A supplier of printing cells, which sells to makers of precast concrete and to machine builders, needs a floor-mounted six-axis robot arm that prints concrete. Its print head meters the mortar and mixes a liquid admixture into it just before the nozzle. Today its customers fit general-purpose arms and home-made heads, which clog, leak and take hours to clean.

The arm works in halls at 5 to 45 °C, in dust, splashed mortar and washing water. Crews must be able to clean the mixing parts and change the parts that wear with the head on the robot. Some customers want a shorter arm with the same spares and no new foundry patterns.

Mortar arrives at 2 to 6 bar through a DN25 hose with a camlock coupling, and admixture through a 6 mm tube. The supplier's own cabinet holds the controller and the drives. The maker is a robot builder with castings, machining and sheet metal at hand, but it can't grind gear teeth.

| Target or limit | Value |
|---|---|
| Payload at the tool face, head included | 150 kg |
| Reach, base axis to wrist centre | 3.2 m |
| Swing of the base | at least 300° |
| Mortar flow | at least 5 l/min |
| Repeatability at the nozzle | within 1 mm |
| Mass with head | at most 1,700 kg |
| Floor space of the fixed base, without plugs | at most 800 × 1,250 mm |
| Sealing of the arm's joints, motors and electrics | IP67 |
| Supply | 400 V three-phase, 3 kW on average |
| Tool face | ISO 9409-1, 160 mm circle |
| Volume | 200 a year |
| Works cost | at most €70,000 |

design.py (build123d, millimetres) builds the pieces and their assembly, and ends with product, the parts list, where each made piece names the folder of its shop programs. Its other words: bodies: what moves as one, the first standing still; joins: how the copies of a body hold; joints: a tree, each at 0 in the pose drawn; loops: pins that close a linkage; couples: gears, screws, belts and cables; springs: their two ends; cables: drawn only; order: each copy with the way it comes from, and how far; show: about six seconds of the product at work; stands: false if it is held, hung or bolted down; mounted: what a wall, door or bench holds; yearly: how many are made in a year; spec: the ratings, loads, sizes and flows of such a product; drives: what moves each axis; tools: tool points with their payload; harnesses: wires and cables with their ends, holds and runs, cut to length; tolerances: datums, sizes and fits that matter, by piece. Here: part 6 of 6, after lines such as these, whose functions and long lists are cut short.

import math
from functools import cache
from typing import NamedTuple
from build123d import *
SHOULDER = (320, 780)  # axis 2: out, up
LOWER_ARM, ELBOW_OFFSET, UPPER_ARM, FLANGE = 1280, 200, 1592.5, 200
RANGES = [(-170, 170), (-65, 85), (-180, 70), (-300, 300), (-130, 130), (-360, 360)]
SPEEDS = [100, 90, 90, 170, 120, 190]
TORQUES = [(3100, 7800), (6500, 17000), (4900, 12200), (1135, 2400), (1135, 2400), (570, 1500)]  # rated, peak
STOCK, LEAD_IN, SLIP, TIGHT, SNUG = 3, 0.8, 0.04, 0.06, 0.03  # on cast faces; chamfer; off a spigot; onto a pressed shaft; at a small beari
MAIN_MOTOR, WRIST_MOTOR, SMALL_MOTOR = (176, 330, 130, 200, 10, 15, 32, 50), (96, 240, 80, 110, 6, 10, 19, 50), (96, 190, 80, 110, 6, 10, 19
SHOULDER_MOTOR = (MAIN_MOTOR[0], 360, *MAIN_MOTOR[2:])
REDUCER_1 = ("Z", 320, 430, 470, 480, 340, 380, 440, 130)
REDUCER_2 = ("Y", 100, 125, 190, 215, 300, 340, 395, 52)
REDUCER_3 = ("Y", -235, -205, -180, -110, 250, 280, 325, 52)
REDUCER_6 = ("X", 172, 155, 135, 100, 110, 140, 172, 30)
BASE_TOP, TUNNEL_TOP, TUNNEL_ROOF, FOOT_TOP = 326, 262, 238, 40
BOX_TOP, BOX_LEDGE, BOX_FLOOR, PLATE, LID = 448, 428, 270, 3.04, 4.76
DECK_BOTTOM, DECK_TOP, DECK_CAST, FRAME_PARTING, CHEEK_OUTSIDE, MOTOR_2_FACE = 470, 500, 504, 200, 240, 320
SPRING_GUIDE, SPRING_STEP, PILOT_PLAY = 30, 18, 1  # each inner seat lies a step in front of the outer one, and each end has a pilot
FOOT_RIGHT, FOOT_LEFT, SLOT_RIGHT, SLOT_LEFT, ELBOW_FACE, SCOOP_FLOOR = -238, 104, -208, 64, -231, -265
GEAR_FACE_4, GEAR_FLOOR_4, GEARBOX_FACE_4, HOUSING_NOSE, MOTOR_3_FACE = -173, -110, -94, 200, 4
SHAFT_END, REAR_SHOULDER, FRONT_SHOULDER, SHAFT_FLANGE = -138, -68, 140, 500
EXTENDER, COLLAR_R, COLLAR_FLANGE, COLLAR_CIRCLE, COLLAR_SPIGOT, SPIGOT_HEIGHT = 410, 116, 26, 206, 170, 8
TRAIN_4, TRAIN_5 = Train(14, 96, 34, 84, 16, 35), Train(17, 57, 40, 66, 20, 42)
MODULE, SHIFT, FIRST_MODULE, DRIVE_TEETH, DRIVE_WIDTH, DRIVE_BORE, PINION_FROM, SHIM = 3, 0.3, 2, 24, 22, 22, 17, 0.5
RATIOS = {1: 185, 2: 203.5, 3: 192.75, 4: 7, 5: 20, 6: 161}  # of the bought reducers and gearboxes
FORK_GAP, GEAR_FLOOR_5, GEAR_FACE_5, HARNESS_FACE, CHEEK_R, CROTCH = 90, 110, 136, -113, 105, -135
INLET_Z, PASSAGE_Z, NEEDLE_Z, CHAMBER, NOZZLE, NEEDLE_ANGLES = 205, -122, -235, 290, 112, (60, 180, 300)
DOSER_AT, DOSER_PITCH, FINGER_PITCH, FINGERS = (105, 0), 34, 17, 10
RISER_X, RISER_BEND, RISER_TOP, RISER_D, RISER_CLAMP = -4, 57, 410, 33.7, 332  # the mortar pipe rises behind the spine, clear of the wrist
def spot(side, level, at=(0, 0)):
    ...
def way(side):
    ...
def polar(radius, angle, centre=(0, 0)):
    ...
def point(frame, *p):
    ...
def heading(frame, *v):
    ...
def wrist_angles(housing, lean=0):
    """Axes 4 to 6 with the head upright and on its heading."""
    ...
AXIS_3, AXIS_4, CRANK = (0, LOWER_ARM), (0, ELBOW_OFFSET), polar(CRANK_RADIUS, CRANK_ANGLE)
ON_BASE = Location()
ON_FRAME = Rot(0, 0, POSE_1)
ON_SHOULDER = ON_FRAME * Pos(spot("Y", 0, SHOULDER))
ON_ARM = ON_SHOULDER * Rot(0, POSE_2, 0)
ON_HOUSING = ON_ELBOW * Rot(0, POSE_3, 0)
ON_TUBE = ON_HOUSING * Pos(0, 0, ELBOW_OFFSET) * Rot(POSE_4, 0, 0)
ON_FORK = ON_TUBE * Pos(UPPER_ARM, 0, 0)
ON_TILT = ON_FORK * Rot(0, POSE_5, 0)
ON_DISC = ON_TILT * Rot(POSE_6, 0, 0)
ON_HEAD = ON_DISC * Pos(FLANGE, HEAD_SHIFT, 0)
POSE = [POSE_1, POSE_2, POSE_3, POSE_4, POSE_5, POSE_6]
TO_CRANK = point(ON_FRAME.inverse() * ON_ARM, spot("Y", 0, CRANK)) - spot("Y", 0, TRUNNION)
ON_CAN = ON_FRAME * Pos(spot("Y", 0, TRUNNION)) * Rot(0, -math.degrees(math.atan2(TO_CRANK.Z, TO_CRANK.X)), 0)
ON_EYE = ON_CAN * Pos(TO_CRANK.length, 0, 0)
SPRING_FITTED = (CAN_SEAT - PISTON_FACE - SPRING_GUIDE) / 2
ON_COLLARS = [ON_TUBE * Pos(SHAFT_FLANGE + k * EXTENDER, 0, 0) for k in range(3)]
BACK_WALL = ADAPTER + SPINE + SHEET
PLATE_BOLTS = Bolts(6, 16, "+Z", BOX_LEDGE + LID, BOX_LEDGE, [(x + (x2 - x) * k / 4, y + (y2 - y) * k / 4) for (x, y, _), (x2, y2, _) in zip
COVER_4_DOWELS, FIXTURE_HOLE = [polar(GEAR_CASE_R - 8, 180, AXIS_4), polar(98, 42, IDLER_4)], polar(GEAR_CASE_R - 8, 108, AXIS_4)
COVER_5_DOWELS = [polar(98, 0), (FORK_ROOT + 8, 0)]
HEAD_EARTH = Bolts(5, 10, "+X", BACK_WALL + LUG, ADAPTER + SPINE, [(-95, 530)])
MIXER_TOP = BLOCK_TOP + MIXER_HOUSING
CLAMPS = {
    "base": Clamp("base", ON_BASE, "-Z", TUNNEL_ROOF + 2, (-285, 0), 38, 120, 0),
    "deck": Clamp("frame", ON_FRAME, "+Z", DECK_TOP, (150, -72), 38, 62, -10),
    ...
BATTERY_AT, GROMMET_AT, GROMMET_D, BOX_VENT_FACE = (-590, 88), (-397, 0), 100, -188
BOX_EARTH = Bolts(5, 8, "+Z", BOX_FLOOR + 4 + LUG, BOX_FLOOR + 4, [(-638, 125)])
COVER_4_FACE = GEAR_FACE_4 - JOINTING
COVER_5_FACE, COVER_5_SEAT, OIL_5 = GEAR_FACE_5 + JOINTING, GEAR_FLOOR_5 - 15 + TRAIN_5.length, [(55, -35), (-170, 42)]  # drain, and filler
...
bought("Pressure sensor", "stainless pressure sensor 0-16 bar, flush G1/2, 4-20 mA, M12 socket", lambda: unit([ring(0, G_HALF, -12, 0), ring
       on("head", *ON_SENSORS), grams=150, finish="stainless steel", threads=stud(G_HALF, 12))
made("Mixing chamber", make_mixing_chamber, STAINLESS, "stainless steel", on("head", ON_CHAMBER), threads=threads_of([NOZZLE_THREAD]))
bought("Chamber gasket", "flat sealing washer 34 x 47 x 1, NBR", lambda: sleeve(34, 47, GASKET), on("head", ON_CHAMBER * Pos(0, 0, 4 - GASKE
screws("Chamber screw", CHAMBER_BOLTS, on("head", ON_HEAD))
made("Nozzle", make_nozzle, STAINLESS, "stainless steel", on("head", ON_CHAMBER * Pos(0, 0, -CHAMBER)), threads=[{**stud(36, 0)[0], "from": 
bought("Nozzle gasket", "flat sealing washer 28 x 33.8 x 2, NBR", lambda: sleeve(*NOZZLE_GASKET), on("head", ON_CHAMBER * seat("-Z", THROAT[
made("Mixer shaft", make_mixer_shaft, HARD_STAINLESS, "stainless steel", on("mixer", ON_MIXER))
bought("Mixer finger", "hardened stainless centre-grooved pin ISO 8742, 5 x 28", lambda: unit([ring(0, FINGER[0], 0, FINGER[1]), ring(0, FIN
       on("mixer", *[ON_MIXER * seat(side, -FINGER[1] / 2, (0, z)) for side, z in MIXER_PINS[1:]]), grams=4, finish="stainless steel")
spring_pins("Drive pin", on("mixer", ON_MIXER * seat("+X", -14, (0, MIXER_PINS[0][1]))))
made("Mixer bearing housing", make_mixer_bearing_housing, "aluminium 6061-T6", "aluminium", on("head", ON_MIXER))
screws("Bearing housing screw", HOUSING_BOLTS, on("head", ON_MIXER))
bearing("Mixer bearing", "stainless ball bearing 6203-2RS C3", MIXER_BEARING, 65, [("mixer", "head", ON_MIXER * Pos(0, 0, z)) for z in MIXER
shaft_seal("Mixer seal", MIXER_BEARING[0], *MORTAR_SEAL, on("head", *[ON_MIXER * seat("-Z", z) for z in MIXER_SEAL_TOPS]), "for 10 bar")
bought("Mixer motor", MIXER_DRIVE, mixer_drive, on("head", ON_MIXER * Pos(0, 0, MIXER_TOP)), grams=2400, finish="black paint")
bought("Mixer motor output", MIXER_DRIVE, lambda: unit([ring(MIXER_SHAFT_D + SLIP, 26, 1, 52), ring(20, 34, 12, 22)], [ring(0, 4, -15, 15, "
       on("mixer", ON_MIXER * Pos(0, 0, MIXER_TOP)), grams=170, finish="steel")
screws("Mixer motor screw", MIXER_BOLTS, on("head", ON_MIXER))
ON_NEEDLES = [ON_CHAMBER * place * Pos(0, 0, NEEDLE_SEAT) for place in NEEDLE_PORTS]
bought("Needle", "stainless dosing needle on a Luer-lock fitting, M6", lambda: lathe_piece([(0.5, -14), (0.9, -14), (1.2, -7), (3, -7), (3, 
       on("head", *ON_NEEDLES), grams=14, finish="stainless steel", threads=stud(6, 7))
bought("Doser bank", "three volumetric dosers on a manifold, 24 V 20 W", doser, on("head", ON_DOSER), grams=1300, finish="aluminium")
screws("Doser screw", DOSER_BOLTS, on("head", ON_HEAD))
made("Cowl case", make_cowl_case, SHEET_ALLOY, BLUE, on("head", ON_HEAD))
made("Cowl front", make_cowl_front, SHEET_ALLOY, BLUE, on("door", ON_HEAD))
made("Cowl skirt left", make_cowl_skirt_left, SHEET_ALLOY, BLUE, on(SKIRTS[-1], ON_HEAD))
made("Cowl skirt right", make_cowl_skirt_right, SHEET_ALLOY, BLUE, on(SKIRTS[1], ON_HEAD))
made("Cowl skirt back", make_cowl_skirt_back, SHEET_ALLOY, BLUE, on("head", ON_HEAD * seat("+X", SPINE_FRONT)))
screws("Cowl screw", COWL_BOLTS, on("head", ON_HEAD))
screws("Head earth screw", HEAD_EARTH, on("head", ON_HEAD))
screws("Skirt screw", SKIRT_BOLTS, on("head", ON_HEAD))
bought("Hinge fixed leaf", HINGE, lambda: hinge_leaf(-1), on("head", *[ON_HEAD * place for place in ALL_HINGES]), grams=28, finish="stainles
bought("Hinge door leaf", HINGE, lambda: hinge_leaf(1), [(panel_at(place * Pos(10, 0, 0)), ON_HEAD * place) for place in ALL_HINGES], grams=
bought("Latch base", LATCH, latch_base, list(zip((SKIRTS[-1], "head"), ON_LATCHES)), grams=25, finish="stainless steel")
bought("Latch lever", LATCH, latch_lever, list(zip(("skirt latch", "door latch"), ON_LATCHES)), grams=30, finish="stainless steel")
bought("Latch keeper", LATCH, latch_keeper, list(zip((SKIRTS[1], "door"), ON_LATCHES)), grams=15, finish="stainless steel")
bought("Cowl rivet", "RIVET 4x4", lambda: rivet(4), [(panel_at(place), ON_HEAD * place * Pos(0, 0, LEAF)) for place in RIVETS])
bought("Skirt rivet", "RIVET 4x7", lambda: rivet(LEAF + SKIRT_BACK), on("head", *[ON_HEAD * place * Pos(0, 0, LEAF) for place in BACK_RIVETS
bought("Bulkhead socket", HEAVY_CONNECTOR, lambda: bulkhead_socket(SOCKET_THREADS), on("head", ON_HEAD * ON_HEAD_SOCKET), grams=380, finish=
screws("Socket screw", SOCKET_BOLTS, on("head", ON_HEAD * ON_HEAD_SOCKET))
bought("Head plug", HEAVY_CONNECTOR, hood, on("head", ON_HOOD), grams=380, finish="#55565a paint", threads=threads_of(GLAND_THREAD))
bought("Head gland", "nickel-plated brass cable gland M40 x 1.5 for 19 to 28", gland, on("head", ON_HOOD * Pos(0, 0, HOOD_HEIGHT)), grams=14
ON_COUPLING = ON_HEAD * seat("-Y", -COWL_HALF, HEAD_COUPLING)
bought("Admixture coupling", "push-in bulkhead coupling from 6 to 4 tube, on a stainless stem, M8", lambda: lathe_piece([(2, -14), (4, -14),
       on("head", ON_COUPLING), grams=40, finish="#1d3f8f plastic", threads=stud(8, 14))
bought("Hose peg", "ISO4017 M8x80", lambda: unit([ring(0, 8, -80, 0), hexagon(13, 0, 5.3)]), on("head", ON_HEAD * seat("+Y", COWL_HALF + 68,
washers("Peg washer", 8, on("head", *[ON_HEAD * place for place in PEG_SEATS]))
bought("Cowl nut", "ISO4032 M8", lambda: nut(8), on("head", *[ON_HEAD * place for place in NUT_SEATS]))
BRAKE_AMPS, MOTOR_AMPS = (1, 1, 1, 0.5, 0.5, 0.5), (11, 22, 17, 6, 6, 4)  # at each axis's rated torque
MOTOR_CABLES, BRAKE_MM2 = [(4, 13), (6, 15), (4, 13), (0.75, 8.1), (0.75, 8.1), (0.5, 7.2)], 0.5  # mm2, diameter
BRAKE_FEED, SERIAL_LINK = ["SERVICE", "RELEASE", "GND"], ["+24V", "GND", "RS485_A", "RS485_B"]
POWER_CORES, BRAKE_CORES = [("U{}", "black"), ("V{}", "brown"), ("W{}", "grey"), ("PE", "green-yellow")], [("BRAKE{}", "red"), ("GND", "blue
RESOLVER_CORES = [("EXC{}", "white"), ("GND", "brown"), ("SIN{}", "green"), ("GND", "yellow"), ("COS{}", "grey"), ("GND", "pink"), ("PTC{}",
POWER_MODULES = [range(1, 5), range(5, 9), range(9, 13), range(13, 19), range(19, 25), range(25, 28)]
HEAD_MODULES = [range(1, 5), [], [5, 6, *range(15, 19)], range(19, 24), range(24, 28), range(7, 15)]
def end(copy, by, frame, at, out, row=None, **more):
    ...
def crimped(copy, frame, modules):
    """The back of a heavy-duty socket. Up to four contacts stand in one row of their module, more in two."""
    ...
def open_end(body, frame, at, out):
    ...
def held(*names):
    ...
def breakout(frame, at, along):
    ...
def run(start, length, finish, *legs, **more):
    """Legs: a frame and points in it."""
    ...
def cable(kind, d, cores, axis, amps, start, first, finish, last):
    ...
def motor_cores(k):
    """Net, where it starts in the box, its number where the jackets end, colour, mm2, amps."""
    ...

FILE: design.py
def motor_cables(k):
    (size, d), pair = MOTOR_CABLES[k - 1], (k + 1) // 2
    cores = [[net, number, str(pin), f"{colour} {mm2} mm2", amps] for pin, (net, _, number, colour, mm2, amps) in enumerate(motor_cores(k), 1)]
    return [{"kind": f"4x{size}+2x{BRAKE_MM2} screened hybrid robot cable 600 V", "d": d, "from": "jackets", "to": f"power {k}", "cores": cores},
            cable("8x0.14 screened twisted-pair robot cable", 5.8, RESOLVER_CORES, k, 0.02, f"resolvers {2 * pair - 1}-{2 * pair}", (k - 1) % 2 * 9 + 1, f"resolver {k}", 1)]


def motor_ends(k, size):
    mouths, out = motor_sockets(size)
    plugs = {WRIST_MOTOR: ("M17 6", "M17 8"), SMALL_MOTOR: SMALL_PLUGS.values()}.get(size, ("M40 6", "M23 8"))
    return {f"{name} {k}": end(MOTOR_PARTS[k][0], plug, ON_MOTOR[k], at, out, keyed=f"coded insert {k}") for name, plug, at in zip(SMALL_PLUGS, plugs, mouths)}


def thin_cable(name, axis, amps, start, first):
    """To a small motor's windings and brake, or to its resolver."""
    kind, cores = {"power": ("6x0.34 screened PTFE robot cable 600 V", POWER_CORES + BRAKE_CORES), "resolver": ("8x0.14 screened twisted-pair PTFE robot cable", RESOLVER_CORES)}[name]
    made_up = cable(kind, WRIST_CABLES[name][0], cores, str(axis)[0].upper(), amps if name == "power" else 0.02, start, first, f"{name} {axis}", 1)
    for core in made_up["cores"][len(POWER_CORES):]:
        core[-1] = min(core[-1], BRAKE_AMPS[-1])
    return made_up


def inline(name, mates, side):
    """The sealed plug pairs of motor 6 lie beside the sockets of motor 5."""
    return end(MOTOR_PARTS[5][0], SMALL_PLUGS[name], ON_COLLARS[1], (160, -58, 2.4 * WRIST_CABLES[name][1][1]), (side, 0, 0), mates=mates)


# The leads of motors 5 and 6 lie in a coil in the extenders; drawn out, it lets their plugs stand in front of the arm's mouth
SERVICE_COIL = [(752 + 22 * k, *polar(60, 60 - 68 * k)) for k in range(6)]
SMALL_PLUGS = {"power": "M12 power 6", "resolver": "M12 8"}
ARM_HARNESS = {
    "name": "Arm", "after": "Cable clamp, tube-1",
    "ends": {"power": crimped("Power socket-1", ON_POWER_SOCKET, POWER_MODULES), "jackets": {"by": "strip", "body": "base", **breakout(ON_BASE, (*GROMMET_AT, BOX_FLOOR + 58), (0, 0, 1))},
             "earth": end("Box earth screw-1", "ring M5", ON_BASE, (*BOX_EARTH.spots[0], BOX_EARTH.face), (0, -1, 0), (0, 0, 1)),
             "brake feed": {"board": "Brake release board-1", "ref": "J1"}, "brakes": {"board": "Brake release board-1", "ref": "J2"},
             **{f"resolvers {2 * k - 1}-{2 * k}": {"board": "Measurement board-1", "ref": f"J{k + 1}", "keyed": "labels and length"} for k in (1, 2, 3)},
             **{name: e for k, size in enumerate((MAIN_MOTOR, SHOULDER_MOTOR, MAIN_MOTOR, WRIST_MOTOR, WRIST_MOTOR), 1) for name, e in motor_ends(k, size).items()},
             **{f"{name} 6": inline(name, f"Motor 6 {name}.arm", -1) for name in SMALL_PLUGS}},
    "holds": {**held("base", "deck", "cheek", "arm foot", "scoop", "elbow", "tail", "tube"),
              "grommet": {"by": "Box grommet-1", **breakout(ON_BASE, (*GROMMET_AT, BOX_FLOOR - 4), (0, 0, -1))},
              "box": breakout(ON_BASE, (*GROMMET_AT, BOX_FLOOR + 30), (0, 0, -1)), "cores": breakout(ON_BASE, (-450, 8, 378), (-1, 0.2, 0)), "wrist": breakout(ON_TUBE, (910, 8, 0), (1, -0.35, 0)),
              "shoulder": breakout(ON_FRAME, (95, 400, 545), (0, 1, 0)), "motor 2": breakout(ON_FRAME, (150, 550, 492), (0.8, 0.6, -0.2)),
              "housing": breakout(ON_HOUSING, (125, 130, 350), (0.1, 1, -0.1)), "motor 4": breakout(ON_HOUSING, (315, 140, 60), (1, 0.3, -0.1)), "motor 3": breakout(ON_HOUSING, (316, 292, 20), (-1, 0, -0.5))},
    "runs": [run("power", 280, "cores", cover="ties"), run("power", 240, "brake feed", cover="twisted"), run("cores", 180, "brakes", (ON_BASE, (-495, 35, 355), (-480, 72, 345))), run("cores", 80, "jackets"), run("jackets", 28, "box"),
             *[run(f"resolvers {2 * k - 1}-{2 * k}", length, "box", (ON_BASE, (-475, y, 358))) for k, (length, y) in enumerate(((195, -18), (195, -42), (215, -70)), 1)],
             run("power", 175, "earth"), run("box", 34, "grommet"), run("grommet", 210, "base", cover="ties"),
             run("base", 1400, "deck", (ON_BASE, (-150, -70, 85), (0, -165, 50), (135, -90, 50), (125, 45, 95), (25, 30, 215), (0, 0, 420)), (ON_FRAME, (25, -20, 525)), cover="sleeve"),
             run("deck", 370, "cheek", (ON_FRAME, (240, -40, 545), (190, 50, 535)), cover="sleeve"), run("cheek", 255, "shoulder", cover="sleeve"), run("shoulder", 185, "motor 2", cover="sleeve"),
             *[run("shoulder", length, f"{name} 1", (ON_FRAME, (x + 40, 465, 660), (x, 415, 775))) for name, length, x in (("power", 370, -45), ("resolver", 360, 0))],
             *[run(f"motor {k}", length, f"{name} {k}") for k, lengths in ((2, (235, 280)), (3, (121, 144)), (4, (235, 225))) for name, length in zip(("power", "resolver"), lengths)],
             run("deck", 720, "arm foot", (ON_FRAME, (310, -90, 590), (420, -100, 730), (405, -105, 900)), cover="sleeve"),
             run("arm foot", 925, "scoop", (ON_ARM, (70, -150, 560), (-10, -250, 820), (-48, -305, 1030)), cover="sleeve"),
             run("scoop", 765, "elbow", (ON_ARM, (-45, -365, 1290), (10, -340, 1435)), (ON_HOUSING, (60, -190, 335)), cover="sleeve"),
             run("elbow", 165, "housing", cover="sleeve"), run("housing", 402, "motor 4", (ON_HOUSING, (185, 178, 310), (248, 138, 190)), cover="sleeve"), run("motor 4", 275, "motor 3", (ON_HOUSING, (400, 220, 50)), cover="sleeve"),
             run("housing", 565, "tail", (ON_HOUSING, (40, 270, 335), (-130, 320, 300)), cover="sleeve"),
             run("tail", 1325, "tube", (ON_HOUSING, (-290, 120, 160), (-270, 20, 190), (-170, 0, 200), (300, 0, 200))),
             run("tube", 540, "wrist", (ON_TUBE, *SERVICE_COIL), cover="ties"), *[run("wrist", length, f"{name} {k}") for k, lengths in ((5, (98, 98)), (6, (142, 146))) for name, length in zip(SMALL_PLUGS, lengths)]],
    "wires": [[net, f"power.{24 + k}", f"brake feed.{k}", f"0.75 mm2 {colour}", amps] for k, net, colour, amps in zip((1, 2, 3), BRAKE_FEED, ("red", "white", "blue"), (1, 4.5, 4.5))]
    + [["PE", "power.PE", "earth", "4 mm2 green-yellow", 0]]
    + [[net, start, f"jackets.{number}", f"{mm2} mm2 {colour} flex 600 V", amps] for k in range(1, 7) for net, start, number, colour, mm2, amps in motor_cores(k)],
    "cables": [c for k in range(1, 7) for c in motor_cables(k)]}


def motor_6_harness(name, outlet):
    """Motor 6 comes with these leads. Their jackets end behind the seal; the fine-stranded cores, in their twisted pairs and their screen's braid, lie in a bow under the cover and take the twist of axis 5."""
    at = WRIST_CABLES[name][1]
    bow = (ON_FORK, (-198, -95, 2 * at[1]), (-150, -130, 4 * at[1]), (-90, -133, 5 * at[1]), (-40, -131, 3 * at[1]))
    motor, made_up, core = f"{name} 6", thin_cable(name, 6, MOTOR_AMPS[5], "arm", 1), {"power": "0.34 mm2 {} PTFE flex 600 V", "resolver": "0.14 mm2 {} PTFE flex"}[name]
    return {"name": f"Motor 6 {name}", "after": "Wrist cable seal-1",
            "ends": {"arm": inline(name, f"Arm.{motor}", 1), "strip": {"by": "strip", "body": "upper arm", **breakout(ON_WRIST_SEAL, (*at, 33), (0, 0, 1))},
                     motor: end(MOTOR_PARTS[6][0], "lead", ON_MOTOR[6], outlet, (1, 0, 0), (0, 0, 1), pitch=1.6)},
            "holds": {"seal": {"by": "Wrist cable seal-1", **breakout(ON_WRIST_SEAL, (*at, 8), (0, 0, 1))}},
            "runs": [run("arm", 215, "seal"), run("seal", 25, "strip"), run("strip", 340, motor, bow, cover="grey braid")], "cables": [{**made_up, "to": "strip"}],
            "wires": [[net, f"strip.{pin}", f"{motor}.{pin}", core.format(colour), amps] for net, _, pin, colour, amps in made_up["cores"]]}


LINK_HARNESS = {
    "name": "Serial link", "after": "Battery screw-2",
    "ends": {"socket": end("Signal socket-1", "solder", ON_SIGNAL_SOCKET, (0, 0, -16), (0, 0, -1), (1, 0, 0), pitch=3), "board": {"board": "Measurement board-1", "ref": "J1"}},
    "runs": [run("socket", 170, "board", cover="twisted")],
    "wires": [[net, f"socket.{k}", f"board.{k}", f"0.25 mm2 {colour}", 0.2] for k, (net, colour) in enumerate(zip(SERIAL_LINK, ("red", "blue", "green", "yellow")), 1)]}
BATTERY_HARNESS = {
    "name": "Battery", "after": "Battery screw-2",
    "ends": {"pack": end("Backup battery-1", "lead", ON_BASE, (BATTERY_AT[0], BATTERY_AT[1] - 25, BOX_FLOOR + 36), (0, 0, 1), (1, 0, 0), pitch=2.5), "board": {"board": "Measurement board-1", "ref": "J5"}},
    "runs": [run("pack", 70, "board")],
    "wires": [["VBAT", "pack.1", "board.1", "0.25 mm2 red", 0.01], ["GND", "pack.2", "board.2", "0.25 mm2 black", 0.01]]}
HEAD_HARNESS = {
    "name": "Head", "after": "Mortar inlet-1",
    "ends": {"socket": crimped("Bulkhead socket-1", ON_HEAD * ON_HEAD_SOCKET, HEAD_MODULES), **motor_ends("pump", SMALL_MOTOR),
             "mixer": end("Mixer motor-1", "M17 6", ON_MIXER, (0, -80, MIXER_TOP + 165), (0, 0, 1)), "earth": end("Head earth screw-1", "ring M5", ON_HEAD, (BACK_WALL, *HEAD_EARTH.spots[0]), (0, 0, -1), (1, 0, 0)),
             "dosers": end("Doser bank-1", "M12 5", ON_DOSER, (23, 30, 62), (0, 0, 1)),
             **{f"sensor {k}": end(f"Pressure sensor-{k}", "M12 4", place, (0, 0, 40), (0, 0, 1), keyed="by length") for k, place in enumerate(ON_SENSORS, 1)}},
    "holds": {**held("head"), "fan": breakout(ON_HEAD, (120, -98, 394), (0, 0.5, -1)), "split": breakout(ON_HEAD, (190, 5, 130), (0.1, 1, -0.3))},
    "runs": [run("socket", 78, "fan"), run("socket", 135, "earth"), run("fan", 150, "head"), run("fan", 212, "mixer"),
             run("socket", 195, "power pump", (ON_HEAD, (190, -125, 470))), run("socket", 170, "resolver pump", (ON_HEAD, (170, -130, 470))),
             run("head", 335, "sensor 1", (ON_HEAD, (150, -125, 190), (225, -115, 200), (268, -60, 205))), run("head", 225, "split", (ON_HEAD, (135, -75, 160))),
             run("split", 275, "dosers", (ON_HEAD, (130, 115, 160))), run("split", 328, "sensor 2", (ON_HEAD, (170, 118, -20)))],
    "wires": [["PE", "socket.PE", "earth", "1.5 mm2 green-yellow", 0]],
    "cables": [thin_cable("power", "pump", 3, "socket", 1), thin_cable("resolver", "pump", 3, "socket", 7),
               cable("4x0.75 screened cable", 6.6, [("MIXER+", "red"), ("MIXER-", "black"), ("TACHO", "white"), ("GND", "blue")], "", 4.2, "socket", 15, "mixer", 1),
               cable("5x0.25 cable", 5, [("+24V", "brown"), ("DOSE1", "white"), ("GND", "blue"), ("DOSE2", "black"), ("DOSE3", "grey")], "", 0.9, "socket", 19, "dosers", 1),
               *[cable("2x0.25 screened cable", 4.2, [("+24V", "brown"), ("PRESSURE{}", "white")], k, 0.02, "socket", 22 + 2 * k, f"sensor {k}", 1) for k in (1, 2)]]}


def hose(name, start, finish, length, *legs):
    return {"name": name, "after": "Mortar inlet-1", "ends": {"in": start, "out": finish}, "runs": [run("in", length, "out", *legs)], "cables": [{"kind": "PU hose 4x2.5", "d": 4, "from": "in", "to": "out"}]}


DOSING_HOSES = [(300, (130, 115, -160), (230, 90, -160)), (225, (90, 50, -175)), (500, (80, 60, -200), (130, -70, -215), (230, -100, -165))]  # length, way
HARNESSES = [ARM_HARNESS, *map(motor_6_harness, SMALL_PLUGS, motor_sockets(SMALL_MOTOR)[0]), LINK_HARNESS, BATTERY_HARNESS, HEAD_HARNESS,
             hose("Admixture feed", end("Admixture coupling-1", "fitting", ON_COUPLING, (0, 0, -14), (0, 0, -1)), end("Doser bank-1", "fitting", ON_DOSER, (23, -20, 62), (0, 0, 1)), 570, (ON_HEAD, (170, -70, 345), (190, 30, 330), (90, 88, 230))),
             *[hose(f"Dosing hose {k}", end("Doser bank-1", "fitting", ON_DOSER, (23, (2 - k) * DOSER_PITCH, -70), (0, 0, -1)), end(f"Needle-{k}", "fitting", ON_NEEDLES[k - 1], (0, 0, 32), (0, 0, 1)), length, (ON_HEAD, *points))
               for k, (length, *points) in enumerate(DOSING_HOSES, 1)]]
CONDUIT_END = (-10, -420, 1165)
HARNESSES.append({
    "name": "Admixture conduit",
    "ends": {"in": open_end("frame", CLAMPS["cradle"].place(), (-130, 0, 110), (1, 0, 0)), "out": open_end("lower arm", ON_ARM, CONDUIT_END, (-1, -0.1, -0.6))},
    "holds": held("cradle", "arm side"),
    "runs": [run("in", 131, "cradle", cover="conduit 23"), run("arm side", 122, "out", cover="conduit 23"),
             run("cradle", 1275, "arm side", (ON_ARM, (10, -430, 100), (-125, -430, 430), (-185, -435, 720), (-165, -432, 960)), cover="conduit 23")],
    "cables": [{"kind": "PU hose 6x4", "d": 6, "from": "in", "to": "out"}]})


# Laid on site, to suit the path that is printed: the rest of the admixture's hose, and the head's trailing cable
# The feed pump's mortar hose, which couples to the inlet behind the head, is left off
def site_line(d, *legs, finish="black rubber"):
    """Legs: a body, its frame, and points in it."""
    points = [(body, point(frame, *p)) for body, frame, *spots in legs for p in spots]
    return {"d": d, "finish": finish, "through": [[body, p, (after - before).normalized()] for (_, before), (body, p), (_, after) in zip(points[:1] + points, points, points[1:] + points[-1:])]}


ON_TUBE_TOP, HOSE_JOINT = ON_HOUSING * Pos(0, 0, ELBOW_OFFSET) * Rot(35, 0, 0), (1430, 0, 160)
SITE_LINES = [
    site_line(6, ("lower arm", ON_ARM, CONDUIT_END, (8, -400, 1195), (-22, -365, 1290), (15, -340, 1440)), ("arm housing", ON_HOUSING, (85, -190, 335), (170, -60, 335)),
              ("upper arm", ON_TUBE_TOP, (260, 0, 112), (380, 0, 104), *[(SHAFT_FLANGE + k * EXTENDER, 0, COLLAR_R + 6) for k in range(3)], HOSE_JOINT)),
    site_line(6, ("upper arm", ON_TUBE_TOP, HOSE_JOINT, (1500, 0, 195)), ("head", ON_HEAD, (-20, -215, 215), (85, -290, 305)), ("head", ON_COUPLING, (0, 0, 106), (0, 0, 88)), finish="clear"),
    site_line(28, ("head", ON_HEAD * ON_HEAD_SOCKET, (0, 0, 130), (0, 0, 160)), ("head", ON_HEAD, (100, -400, 365), (90, -462, 240), (60, -512, 10), (0, -565, -275), (-120, -652, -555)),
              ("base", ON_BASE, (760, -650, 660), (650, -200, 375), (480, 260, 115), (150, 500, 16), (-400, 520, 14)))]

# ---- How it goes together
def copies(name, *numbers):
    return [f"{name}-{k}" for k in numbers or range(1, len(COPIES[name]) + 1)]


def put(names, side="+Z", travel=80, *numbers):
    """Steps for the copies of a piece, or of the parts of one unit; the side is the first part's own."""
    names, steps = [names] if isinstance(names, str) else names, {}
    for k in numbers or range(1, len(COPIES[names[0]]) + 1):
        out = tuple(round(v, 5) for v in heading(COPIES[names[0]][k - 1][1], way(side)))
        steps.setdefault(out, {"put": [], "from": out, "travel": travel})["put"] += [f"{name}-{k}" for name in names]
    return list(steps.values())


def drive_in(name, *numbers):
    return put(name, "+Z", int(PIECES[name]["bought"].split("x")[1]) + 40, *numbers)


def group(name, frame, moves, *steps):
    """A sub-assembly, and its way in: moves from its place outward."""
    return [{"group": name, "steps": sum(steps, [])}, {"put": [f"@{name}"], "path": [heading(frame, way(side) * travel) for side, travel in moves]}]


def rings(name):
    return [f"{name} outer ring", f"{name} inner ring"]


def reducer_parts(axis):
    return [f"Reducer {axis} case", f"Reducer {axis} carrier"]


def four(k):
    return range(4 * k - 3, 4 * k + 1)


def round_tube(name, k):
    return [step for third in range(3 * k - 2, 3 * k + 1) for step in put(name, "+Z", 60, *four(third))]


def fit_motor(axis, kind, number, gear, gear_number, screw, screw_set, travel):
    parts = [f"{kind} {part}" for part in ("stator", "rotor", "brake", "resolver")]
    return group(f"motor {axis}", ON_MOTOR[axis], [("-Z", travel)], put(parts, "+Z", 80, number), put(gear, "+Z", 60, gear_number)) + drive_in(screw, *four(screw_set))


# The pinion shafts' taper roller bearings come apart: on the bench each cone is pressed on the shaft, and each cup into its sleeve. Cone and cup are listed in one step
def fit_pinion(k, side, shaft, idler):
    """The shaft goes into the case with its far bearing on it."""
    bench = put(shaft), put("Gear key", "+Z", 20, k), put(idler, "+Z", 50), put(rings("Pinion bearing"), "+Z", 30, k + 1)
    return group(f"pinion shaft {k + 3}", PINIONS[k - 1][1], [(side, 120)], *bench)


def fit_sleeve(k, *more):
    return group(f"sleeve {k}", SLEEVES[k - 1][1], [("-Z", 120)], put("Eccentric sleeve", "+Z", 80, k), put("Sleeve O-ring", "+Z", 30, k), *more) + put("Sleeve nut", "+Z", 16, k)


def fit_cover_sleeve(k):
    return fit_sleeve(k, put(rings("Pinion bearing"), "-Z", 30, k))


def fit_tilt_journal(k, side, journal):
    """The bearing is pressed on its journal at the bench, and the two go into the fork, which is warmed by 60 K."""
    return group(f"tilt journal {k}", ON_FORK, [(side, 80)], put(journal), put(rings("Tilt bearing"), "-Z", 50, k))


PLANETARY_PARTS = ["Planetary gearbox case", "Planetary gearbox output"]
UNDER_DECK = (5, 6, 7)  # these screws of the connector plate take a spanner
ORDER = [
    # base and connection box
    put("Base"), put("Cable clamp, base", "+Z", 260), put("Connection box"), put("Box screw", "+Z", 220), put("Board post", "+Z", 200), put("Measurement board", "+Z", 200), put("Measurement board screw", "+Z", 200),
    put("Vent plug", "+Z", 30, 3), put("Power socket"), drive_in("Power socket screw"), put("Signal socket"),
    put("Plate gasket"), put("Box grommet", "+Z", 220), put("Box earth screw", "+Z", 200), put("Backup battery", "+Z", 200), put("Battery screw", "+Z", 200),
    # axis 1
    put(reducer_parts(1), "+Z", 150), drive_in("Carrier 1 screw"), put("Oil plug", "+Z", 30, 8), put("Cable tube seal"), put("Reducer 1 O-ring"),
    group("frame", ON_FRAME, [("+Z", 80)], put("Frame"), put("Stop pin"), put("Stop damper"), put("Axis 1 stop pin"), put("Axis 1 stop damper"), put("Cable clamp, deck"), put("Cable clamp, cheek", "+Z", 30), put("Oil plug", "+Z", 30, 1, 2, 7),
          put(rings("Trunnion bearing"), "-Z", 60, 1), put("Trunnion seal", "-Z", 40, 1)),
    drive_in("Case 1 screw"), group("cable tube", ON_FRAME, [("+Z", 200)], put("Cable tube"), put("Cable tube O-ring", "-Z", 170)), drive_in("Cable tube screw"), fit_motor(1, "Main motor", 1, "Reducer 1 input gear", 1, "Main motor screw", 1, 600),
    # axis 2
    group("lower arm", ON_FRAME, [("-Y", 600)], put("Lower arm"), put("Slot liner", "+X", 400), put("Cable clamp, arm foot", "+Z", 30), put("Cable clamp, scoop"), put("Cable clamp, arm side"), put("Elbow damper"), put("Support shaft"),
          put(reducer_parts(2), "+Y"), drive_in("Carrier 2 screw"), put("Reducer 2 O-ring")),
    drive_in("Case 2 screw"), fit_motor(2, "Shoulder motor", 1, "Reducer 2 input gear", 1, "Main motor screw", 2, 200),
    # balancer: a press closes the rear can against the springs, and its jack screws then hold them
    group("balancer", ON_CAN, [("-Y", 45), ("-X", 900)], put("Balancer front can"), put("Drawbar bush", "+Z", 80, 1),
          put("Outer spring", "-Z", 500, 2), put("Inner spring", "-Z", 500, 2), group("spring guide", ON_CAN, [("-X", 160)], put("Spring guide"), put("Drawbar bush", "+Z", 80, 2)),
          put("Outer spring", "-Z", 100, 1), put("Inner spring", "-Z", 420, 1),
          group("drawbar", ON_CAN, [("-X", 1100)], put("Drawbar"), put("Balancer piston", "-Z"), drive_in("Piston screw"), put("Guide ring", "-Z"), put("Guide ring washer"), drive_in("Guide ring screw"), put("Eye stud")),
          group("rear can", ON_CAN, [("-X", 450)], put("Balancer rear can"), put("Balancer end plate"), drive_in("End plate screw"), put("Jack nut"), drive_in("Jack screw")), round_tube("Can screw", 1),
          put("Vent plug", "+Z", 30, 1, 2), put("Drawbar wiper", "+Z", 280), group("rod eye", ON_CAN, [("+X", 60)], put("Rod eye"), put(rings("Eye bearing")))),
    put("Crank pin", "-Z", 380),
    group("cradle", ON_FRAME, [("-Y", 160)], put("Balancer cradle"), put(rings("Trunnion bearing"), "-Z", 60, 2), put("Trunnion seal", "-Z", 40, 2), put("Support seal", "-Z"), put("Oil plug", "+Z", 30, 3), put("Cable clamp, cradle")),
    put("Cradle dowel", "-Z", 60), put("Cradle screw", "+Z", 65), put(rings("Support bearing")), put("Support cap"), drive_in("Cap screw"),
    # axes 3 and 4
    group("arm housing", ON_HOUSING, [("+Y", 400)], put("Arm housing"),
          group("reducer 3", ON_HOUSING, [("-Y", 120)], put(reducer_parts(3)), put("Reducer 3 O-ring")), drive_in("Case 3 screw"),
          put(rings("Front bearing")), put("Front seal", "-Z"), put("Tubular shaft", "+X", 380),
          put(rings("Rear bearing"), "+Z", 130), put("Preload spacer", "+Z", 100),
          put(PLANETARY_PARTS, "-Z", 320, 1), put("Gearbox screw", "+Z", 30, *four(1)), put("Drive pinion", "+Z", 90, 1), fit_motor(4, "Wrist motor", 1, "Planetary gearbox input", 1, "Motor screw", 1, 250),
          fit_sleeve(2), fit_pinion(1, "-Z", "Pinion shaft", "Intermediate gear"),
          group("axis 4 wheel", ON_HOUSING, [("-X", 80)], put("Axis 4 wheel"), put("Sealing tube")), drive_in("Wheel 4 screw"), put("Cover 4 dowel"), put("Axis 4 gasket", "-Z"),
          group("axis 4 cover", ON_HOUSING, [("-X", 80)], put("Axis 4 cover"), put("Pinion shim", "-Z", 30, 1), fit_cover_sleeve(1), put("Rear seal"), put("Cable clamp, tail")), drive_in("Cover 4 screw"),
          fit_motor(3, "Main motor", 2, "Reducer 3 input gear", 1, "Main motor screw", 3, 300), put("Oil plug", "+Z", 30, 4, 5, 9, 10), drive_in("Pad screw"), put("Cable clamp, elbow")),
    put("Carrier 3 screw", "+Z", 180),
    put("Collar pin", "+Z", 30, 1), put("Arm extender", "+X", 60, 1), round_tube("Collar screw", 1), [{"put": ["Cable clamp, tube-1"], "path": [heading(ON_TUBE, 0, 14, 0), heading(ON_TUBE, 260, 0, 0)]}],
    # the harness is drawn in, and base and box are shut
    put("Bottom plate", "-Z"), drive_in("Bottom plate screw"),
    group("connector plate", ON_BASE, [("+Z", 22), ("-X", 60), ("+Z", 40), ("-X", 400)], put("Connector plate"), put("Brake button"), put("Board spacer", "-Z"), put("Screw seal", "+Z", 20, *four(1)), drive_in("Spacer screw"),
          put("Button guard"), put("Screw seal", "+Z", 20, 5, 6), drive_in("Guard screw"), put("Brake release board", "-Z"), drive_in("Brake board screw")),

    [{"put": copies("Plate screw", *UNDER_DECK), "path": [(0, 0, 22), (-90, 0, 0), (0, 0, 60)]}], put("Plate screw", "+Z", 60, *[k for k, _ in enumerate(PLATE_BOLTS.spots, 1) if k not in UNDER_DECK]),
    # wrist: it hangs in front of the arm while its four plugs are locked in the open, and the harness coils up again as it goes home
    put("Collar pin", "+Z", 30, 2), put("Arm extender", "+X", 260, 2), round_tube("Collar screw", 2), put("Collar pin", "+Z", 30, 3),
    group("wrist", ON_FORK, [("+X", 300)], put("Wrist fork"), group("bevel gearbox", ON_GEARBOX_5, [("+Z", 200)], put(["Bevel gearbox case", "Bevel gearbox output"]), put("Bevel gearbox O-ring", "-Z", 160)),
          drive_in("Bevel gearbox screw"), put("Axis 5 drive pinion", "+Z", 40),
          put("Bevel gearbox adapter", "-Z"), fit_motor(5, "Wrist motor", 2, "Bevel gearbox input", 1, "Motor 5 screw", 1, 110),
          put("Tilt housing", "+X", 250), put("Tilt seal"), fit_tilt_journal(2, "-Y", "Hollow stub"), drive_in("Stub screw"),
          fit_sleeve(3), fit_tilt_journal(1, "+Y", "Axis 5 wheel"), drive_in("Wheel 5 screw"), fit_pinion(2, "+Z", "Axis 5 pinion shaft", "Axis 5 intermediate gear"),
          put("Gear cover dowel"), put("Wrist gear gasket"), group("gear cover", ON_FORK, [("+Y", 80)], put("Wrist gear cover"), put("Pinion shim", "-Z", 80, 2), fit_cover_sleeve(4)), drive_in("Gear cover screw"), put("Oil plug", "+Z", 30, 6, 11),
          group("axis 6", ON_TILT, [("+X", 280)], put(reducer_parts(6)), put("Reducer 6 O-ring", "-Z"), fit_motor(6, "Small motor", 1, "Reducer 6 input gear", 1, "Motor screw", 2, 80)),
          drive_in("Case 6 screw"), put("Oil plug", "+Z", 30, 12, 13), put("Motor 6 gasket"), put("Motor 6 cover", "-X"), drive_in("Motor cover screw"),
          put("Tool disc", "+X"), drive_in("Tool disc screw"), put("Wrist cable seal", "-Z"), put("Wrist harness gasket"), put("Wrist harness cover", "-Y"), drive_in("Harness cover screw")),
    round_tube("Collar screw", 3),
    # printing head: it is built and wired on the bench, and hung on the adapter's dowels
    put("Adapter dowel"), put("Head adapter", "+X"), drive_in("Adapter screw"), put("Spine dowel"),
    group("printing head", ON_HEAD, [("+X", 80)], put("Head spine"),
          group("cowl case", ON_HEAD, [("+X", 80)], put("Cowl case"), put("Bulkhead socket", "+Z", 40), drive_in("Socket screw"),
                group("hose peg", ON_HEAD, [("+Y", 40)], put("Hose peg"), put("Cowl nut", "-Z", 30, 1), put("Peg washer", "-Z", 30, 1)), put("Peg washer", "+Z", 30, 2), put("Admixture coupling"), put("Cowl nut", "+Z", 30, 2, 3)),
          drive_in("Cowl screw"), drive_in("Head earth screw"), put("Cable clamp, head", "+Z", 150), put("Doser bank", "+X", 150), drive_in("Doser screw"),
          group("pump and mixer", ON_HEAD, [("+X", 250)], put("Mixer block"), put("Block foot", "-X"), drive_in("Block screw"), put("Cleaning plug"), put("Mixer seal", "-Z", 80, 1), put("Seal retainer", "+Z", 80, 3), put("Mixer seal", "-Z", 80, 2),
                group("bearing housing", ON_HEAD, [("+Z", 60)], put("Mixer bearing housing"), put(rings("Mixer bearing"), "-Z", 40, 1), put(rings("Mixer bearing"), "+Z", 40, 2)), drive_in("Bearing housing screw"),
                group("mixer", ON_HEAD, [("-Z", 240)], put("Mixer shaft"), put("Mixer finger", "+Z", 40)), put(["Mixer motor", "Mixer motor output"]), drive_in("Mixer motor screw"), put("Drive pin", "+Z", 40),
                put("Chamber gasket", "-Z", 300), put("Mixing chamber", "-Z", 300), put("Chamber screw", "+Z", 25), put("Needle", "+Z", 20), put("Nozzle gasket"), put("Nozzle", "-Z"), put(["Pump stator", "Pump screw rotor"]),
                put("Coupling rod"), put("Joint pin", "+Z", 40, 1), put("Pump shaft"), put("Joint pin", "+Z", 40, 2), put("Joint sleeve", "+Z", 180), put("Inlet housing", "+Z", 210),
                *[put(name, side, 80, k) for k in (1, 2) for name, side in (("Pump seal", "-Z"), ("Seal retainer", "+Z"))],
                put("Tie rod", "+Z", 260), put("Tie nut", "+Z", 190), put("Union nipple"), put("Pressure sensor", "+Z", 45), put("Grease nipple", "+Z", 20), put("Pump bracket"), drive_in("Inlet screw"),
                put(PLANETARY_PARTS, "-Z", 60, 2), put("Gearbox screw", "+Z", 30, *four(2)), drive_in("Pump set screw"), fit_motor("pump", "Pump motor", 1, "Planetary gearbox input", 2, "Motor screw", 3, 80)),
          put("Bracket screw", "+Z", 45), drive_in("Foot screw"), put("Pipe clamp half", "-Z", 40, 1), put("Union gasket"), put(["Mortar inlet", "Union nut"], "-X"), put("Pipe clamp half", "+Z", 40, 2), drive_in("Pipe clamp screw"),
          put("Cowl skirt back", "-Y", 120), put("Skirt screw", "+Z", 30), put("Cowl skirt left", "-Y", 200), put("Cowl skirt right", "+Y", 200), put("Cowl front", "+X", 200),
          put(["Hinge fixed leaf", "Hinge door leaf"]), put("Latch keeper"), put(["Latch base", "Latch lever"]), put("Cowl rivet"), put("Skirt rivet")),
    put("Spine screw", "+Z", 45), put("Head plug"), put("Head gland")]

# Each copy of these is pressed into, or onto, the copy named. Seals, dowels and the bush bring their own oversize, and are drawn at the nominal size
PRESSED = {
    "Cable tube seal": ["Reducer 1 carrier-1"], "Stop damper": copies("Stop pin"), "Cradle dowel": ["Frame-1"] * 2,
    "Support shaft": ["Lower arm-1"], "Support bearing inner ring": ["Support shaft-1"], "Support seal": ["Balancer cradle-1"], "Crank pin": ["Lower arm-1"],
    "Stop pin": ["Frame-1"] * 2, "Axis 1 stop pin": ["Frame-1"], "Axis 1 stop damper": ["Axis 1 stop pin-1"],
    "Trunnion bearing outer ring": ["Frame-1", "Balancer cradle-1"], "Trunnion seal": ["Frame-1", "Balancer cradle-1"],
    "Drawbar bush": ["Balancer front can-1", "Spring guide-1"], "Drawbar wiper": ["Balancer front can-1"], "Eye bearing inner ring": ["Crank pin-1"], "Eye bearing outer ring": ["Rod eye-1"],
    "Front bearing inner ring": ["Tubular shaft-1"], "Front bearing outer ring": ["Arm housing-1"], "Rear bearing inner ring": ["Tubular shaft-1"], "Rear bearing outer ring": ["Arm housing-1"],
    "Front seal": ["Arm housing-1"], "Rear seal": ["Axis 4 cover-1"], "Sealing tube": ["Axis 4 wheel-1"], "Intermediate gear": ["Pinion shaft-1"], "Axis 5 intermediate gear": ["Axis 5 pinion shaft-1"],
    "Pinion bearing inner ring": ["Pinion shaft-1"] * 2 + ["Axis 5 pinion shaft-1"] * 2, "Pinion bearing outer ring": copies("Eccentric sleeve"),
    "Wrist cable seal": ["Wrist fork-1"], "Drive pinion": ["Planetary gearbox output-1"], "Axis 5 drive pinion": ["Bevel gearbox output-1"], "Collar pin": ["Tubular shaft-1", *copies("Arm extender")],
    "Tilt bearing inner ring": ["Axis 5 wheel-1", "Hollow stub-1"], "Tilt bearing outer ring": ["Wrist fork-1"] * 2, "Tilt seal": ["Wrist fork-1"] * 2,
    **{f"Reducer {k} input gear": MOTOR_PARTS[k][1:] for k in (1, 2, 3, 6)},  # keyed, and held on by an axial screw that is not drawn
    "Planetary gearbox input": ["Wrist motor rotor-1", "Pump motor rotor-1"], "Bevel gearbox input": ["Wrist motor rotor-2"],  # keyed clamp hubs
    "Cover 4 dowel": ["Arm housing-1"] * 2, "Gear cover dowel": ["Wrist fork-1"] * 2, "Adapter dowel": ["Tool disc-1"], "Spine dowel": ["Head adapter-1"] * 2,
    "Pump seal": ["Inlet housing-1"] * 2, "Joint pin": ["Pump screw rotor-1", "Pump shaft-1"], "Joint sleeve": ["Pump shaft-1"],
    "Mixer seal": ["Mixer block-1"] * 2, "Mixer bearing outer ring": ["Mixer bearing housing-1"] * 2, "Mixer bearing inner ring": ["Mixer shaft-1"] * 2,
    "Mixer finger": ["Mixer shaft-1"] * FINGERS, "Drive pin": ["Mixer shaft-1"]}


# ---- How it moves
def hinge(name, fixed, moving, frame, axis="Z", **more):
    return {"name": name, "type": "hinge", "on": fixed, "moves": moving, "at": frame.position, "axis": heading(frame, way(axis)), **more}


def couple(follows, drive, ratio, *between, **more):
    return {"follows": follows, "drive": drive, "ratio": ratio, "between": between, **more}


def drawbar_at(angle):
    pin = point(ON_CAN.inverse() * ON_SHOULDER * Rot(0, angle, 0), spot("Y", 0, CRANK))
    return -math.degrees(math.atan2(pin.Z, pin.X)), pin.length - TO_CRANK.length


def reach(x, y, z):
    out, up, forearm = math.hypot(x, y) - SHOULDER[0], z - SHOULDER[1], math.hypot(UPPER_ARM, ELBOW_OFFSET)
    span, turn = math.hypot(out, up), math.degrees(math.atan2(y, x))
    lower = math.degrees(math.atan2(out, up) - math.acos((LOWER_ARM**2 + span**2 - forearm**2) / (2 * LOWER_ARM * span)))
    upper = math.degrees(math.atan2(ELBOW_OFFSET, UPPER_ARM) + math.asin((LOWER_ARM**2 + forearm**2 - span**2) / (2 * LOWER_ARM * forearm)))
    angles = (turn, lower, upper, *wrist_angles(Rot(0, 0, turn) * Rot(0, lower + upper, 0)))
    return {name: round(angle - posed, 1) for name, angle, posed in zip(AXES, angles, POSE)}


def close_holes(side, face, level, d, spots):
    """Dowel holes that are held to their place, from the face on which the piece seats."""
    skins = [spot(side, level, (u + d / 2, v)) for u, v in spots]
    return {"datums": [spot(side, face, (spots[0][0], spots[0][1] + d)), skins[0]], "features": [{"at": at, "size": "H7", "position": 0.05} for at in skins]}


def register(side, face, level, d):
    """The bore that centres a reducer, from the face on which the reducer seats."""
    return {"datums": [spot(side, face, (0, d / 2 + 3))], "features": [{"at": spot(side, level, (0, d / 2)), "size": "H8"}]}


def plain(value):
    if isinstance(value, dict):
        return {key: plain(v) for key, v in value.items()}
    return [plain(v) for v in value] if isinstance(value, (list, tuple, Vector)) else value


AXES = [f"axis {k}" for k in range(1, 7)]
LINKS = ["base", "frame", "lower arm", "arm housing", "upper arm", "tilt housing", "head"]
AXIS_FRAMES = [(ON_FRAME * Pos(0, 0, REDUCER_1[2]), "Z"), (ON_ARM * Pos(0, REDUCER_2[2], 0), "Y"), (ON_HOUSING * Pos(0, REDUCER_3[2], 0), "Y"), (ON_TUBE, "X"), (ON_TILT, "Y"), (ON_DISC * Pos(REDUCER_6[2], 0, 0), "X")]
SWINGS, STROKES = zip(*map(drawbar_at, range(RANGES[1][0], RANGES[1][1] + 1)))
BODIES, PACKS = {}, list(zip(("drawbar", "spring guide"), ("spring guide", "balancer"), SPRING_SEATS))

for name, places in COPIES.items():
    for copy, (body, _) in zip(copies(name), places):
        BODIES.setdefault(body, []).append(copy)

WALL_CENTRE, WALL_RADIUS, PRINT_HEIGHT, WALL_STEPS = polar(2400, -60), 600, 620, 16
LAYER = [reach(*polar(WALL_RADIUS, 120 + 360 * k / WALL_STEPS, WALL_CENTRE), PRINT_HEIGHT) for k in range(WALL_STEPS + 1)]

product = plain({
    "name": "Concrete printing robot",
    "yearly": 200,
    "pieces": PIECES,
    "bodies": BODIES,
    "joins": [[copy, host, "press"] for name, hosts in PRESSED.items() for copy, host in zip(copies(name), hosts)]
    + [[copy, "Connector plate-1", "snap"] for copy in copies("Brake button")] + [["Box grommet-1", "Connection box-1", "snap"], ["Slot liner-1", "Lower arm-1", "glue"]],
    "joints": [
        # The arm's own ranges. With the head on, the controller keeps axis 5 short of where the cowl would meet the upper arm
        *[hinge(name, fixed, moving, *frame, range=[low - posed, high - posed]) for name, fixed, moving, frame, (low, high), posed in zip(AXES, LINKS, LINKS[1:], AXIS_FRAMES, RANGES, POSE)],
        hinge("balancer", "frame", "balancer", ON_CAN, "Y", range=[min(SWINGS), max(SWINGS)]),
        hinge("drawbar", "balancer", "drawbar", ON_CAN, "X", type="slide", range=[min(STROKES), max(STROKES)]),
        hinge("spring guide", "drawbar", "spring guide", ON_GUIDE, type="slide", range=[-max(STROKES) / 2, -min(STROKES) / 2]),
        *[hinge(rotor, case, rotor, place) for case, rotor, place in MAIN_MOTORS + WRIST_MOTORS + SMALL_MOTORS],
        hinge("idler 4", "arm housing", *PINIONS[0]), hinge("idler 5", "upper arm", *PINIONS[1]),
        hinge("pinion 4", "arm housing", "pinion 4", ON_GEARBOX_4, "-Z"), hinge("pinion 5", "upper arm", "pinion 5", ON_GEARBOX_5),
        hinge("pump", "head", "pump rotor", ON_PUMP_GEARBOX), hinge("mixer", "head", "mixer", ON_MIXER * Pos(0, 0, MIXER_TOP)),  # the pump's rotor also orbits
        # Each latch stays shut past centre, by the spring of its bail; lever and bail are drawn as one
        *[hinge(lever, COPIES["Latch base"][k - 1][0], lever, place * Pos(spot("Y", 0, LATCH_PIVOT)), "-Y", range=[0, 60], holds_by=[f"Latch base-{k}", f"Latch lever-{k}"]) for k, (lever, place) in enumerate(COPIES["Latch lever"], 1)],
        *[hinge(body, "head", body, ON_HEAD * SKIRT_HINGES[hand][0] * Pos(0, 0, KNUCKLE), "-Y", range=[0, 90], after={"skirt latch": 60}, holds_by=["Latch lever-1", "Latch keeper-1"]) for hand, body in SKIRTS.items()],
        hinge("door", "head", "door", ON_HEAD * HINGES[1] * Pos(0, 0, KNUCKLE), "-Y", range=[0, 120], after={"door latch": 60}, holds_by=["Latch lever-2", "Latch keeper-2"])],
    "loops": [{"between": ["drawbar", "lower arm"], "at": ON_EYE.position, "axis": heading(ON_EYE, 0, 1, 0)}],
    "couples": [
        *[couple(f"rotor {k}", f"axis {k}", RATIOS[k], f"Reducer {k} input gear-1", f"Reducer {k} carrier-1", unit=True) for k in (1, 2, 3, 6)],
        couple("idler 4", "axis 4", -TRAIN_4.wheel_teeth / TRAIN_4.pinion_teeth, "Pinion shaft-1", "Axis 4 wheel-1"),
        couple("idler 5", "axis 5", -TRAIN_5.wheel_teeth / TRAIN_5.pinion_teeth, "Axis 5 pinion shaft-1", "Axis 5 wheel-1"),
        couple("pinion 4", "idler 4", -TRAIN_4.idler_teeth / DRIVE_TEETH, "Drive pinion-1", "Intermediate gear-1"),
        couple("pinion 5", "idler 5", -TRAIN_5.idler_teeth / DRIVE_TEETH, "Axis 5 drive pinion-1", "Axis 5 intermediate gear-1"),
        couple("rotor 4", "pinion 4", -RATIOS[4], "Planetary gearbox input-1", "Planetary gearbox output-1", unit=True),
        couple("rotor 5", "pinion 5", RATIOS[5], "Bevel gearbox input-1", "Bevel gearbox output-1", unit=True),
        couple("rotor pump", "pump", RATIOS[4], "Planetary gearbox input-2", "Planetary gearbox output-2", unit=True),
        couple("spring guide", "drawbar", -0.5, "Spring guide-1", "Outer spring-1")],  # it floats between two like packs, and so makes half the stroke
    "springs": [{"copy": f"{name}-{k}", "from": [front, point(place, 0, 0, step + SPRING_FITTED)], "to": [rear, point(place, 0, 0, step)]}
                for k, (rear, front, place) in enumerate(PACKS, 1) for name, step in (("Outer spring", 0), ("Inner spring", SPRING_STEP))],
    "drives": [
        *[{"joint": name, "by": MOTOR_PARTS[k], "rated": rated, "peak": peak, "speed": speed, "brake": True} for k, (name, (rated, peak), speed) in enumerate(zip(AXES, TORQUES, SPEEDS), 1)],
        {"joint": "pump", "by": MOTOR_PARTS["pump"], "rated": 30, "peak": 80, "speed": 2400, "brake": True},
        {"joint": "mixer", "by": ["Mixer motor-1", "Mixer motor output-1"], "rated": 1.5, "peak": 4, "speed": 3600}],
    "tools": [{"on": "Tool disc-1", "at": point(ON_DISC, FLANGE, 0, 0), "payload_kg": 150}],  # the head is a part of this load
    "harnesses": HARNESSES,
    "cables": SITE_LINES,
    "order": sum(ORDER, []),
    "show": [
        {"move": LAYER[0], "seconds": 1.2},
        *[{"move": {**axes, "pump": 180 * k, "mixer": 270 * k}, "seconds": 0.3, "steady": True} for k, axes in enumerate(LAYER) if k],
        {"move": dict.fromkeys(AXES, 0), "seconds": 1.2}],
    "tolerances": {
        "Arm housing": close_holes("X", GEAR_FACE_4, GEAR_FACE_4 + 5, 8, COVER_4_DOWELS), "Axis 4 cover": close_holes("X", COVER_4_FACE, COVER_4_FACE - 3, 8 + SNUG, COVER_4_DOWELS),
        "Wrist fork": close_holes("Y", GEAR_FACE_5, GEAR_FACE_5 - 5, 6, COVER_5_DOWELS), "Wrist gear cover": close_holes("Y", COVER_5_FACE, COVER_5_FACE + 3, 6 + SNUG, COVER_5_DOWELS),
        "Base": register("Z", BASE_TOP, BASE_TOP - 3, REDUCER_1[5]), "Frame": register("Z", DECK_BOTTOM, DECK_BOTTOM + 3, REDUCER_1[6]), "Lower arm": register("Y", FOOT_LEFT, FOOT_LEFT - 3, REDUCER_2[5]),
        "together": [["Frame", "Balancer cradle"]]},
    "stands": False,
    "mounted": ["Base-1"],
    "spec": {
        "grams": 1350000,
        "volts": 400, "watts": 3000,  # on average
        "ip": 67,  # of gear cases, wrist, connection box, motors and their plugs; the cowl and the upper arm's tube only shield sealed units
        "mates": [["Tool disc-1", "PCD 160"]],
        "flows": [{"of": "mortar", "bar": 6, "in": point(ON_HEAD, RISER_X, 0, RISER_TOP - 10), "out": point(ON_CHAMBER, 0, 0, 5 - CHAMBER - NOZZLE)}]},
})
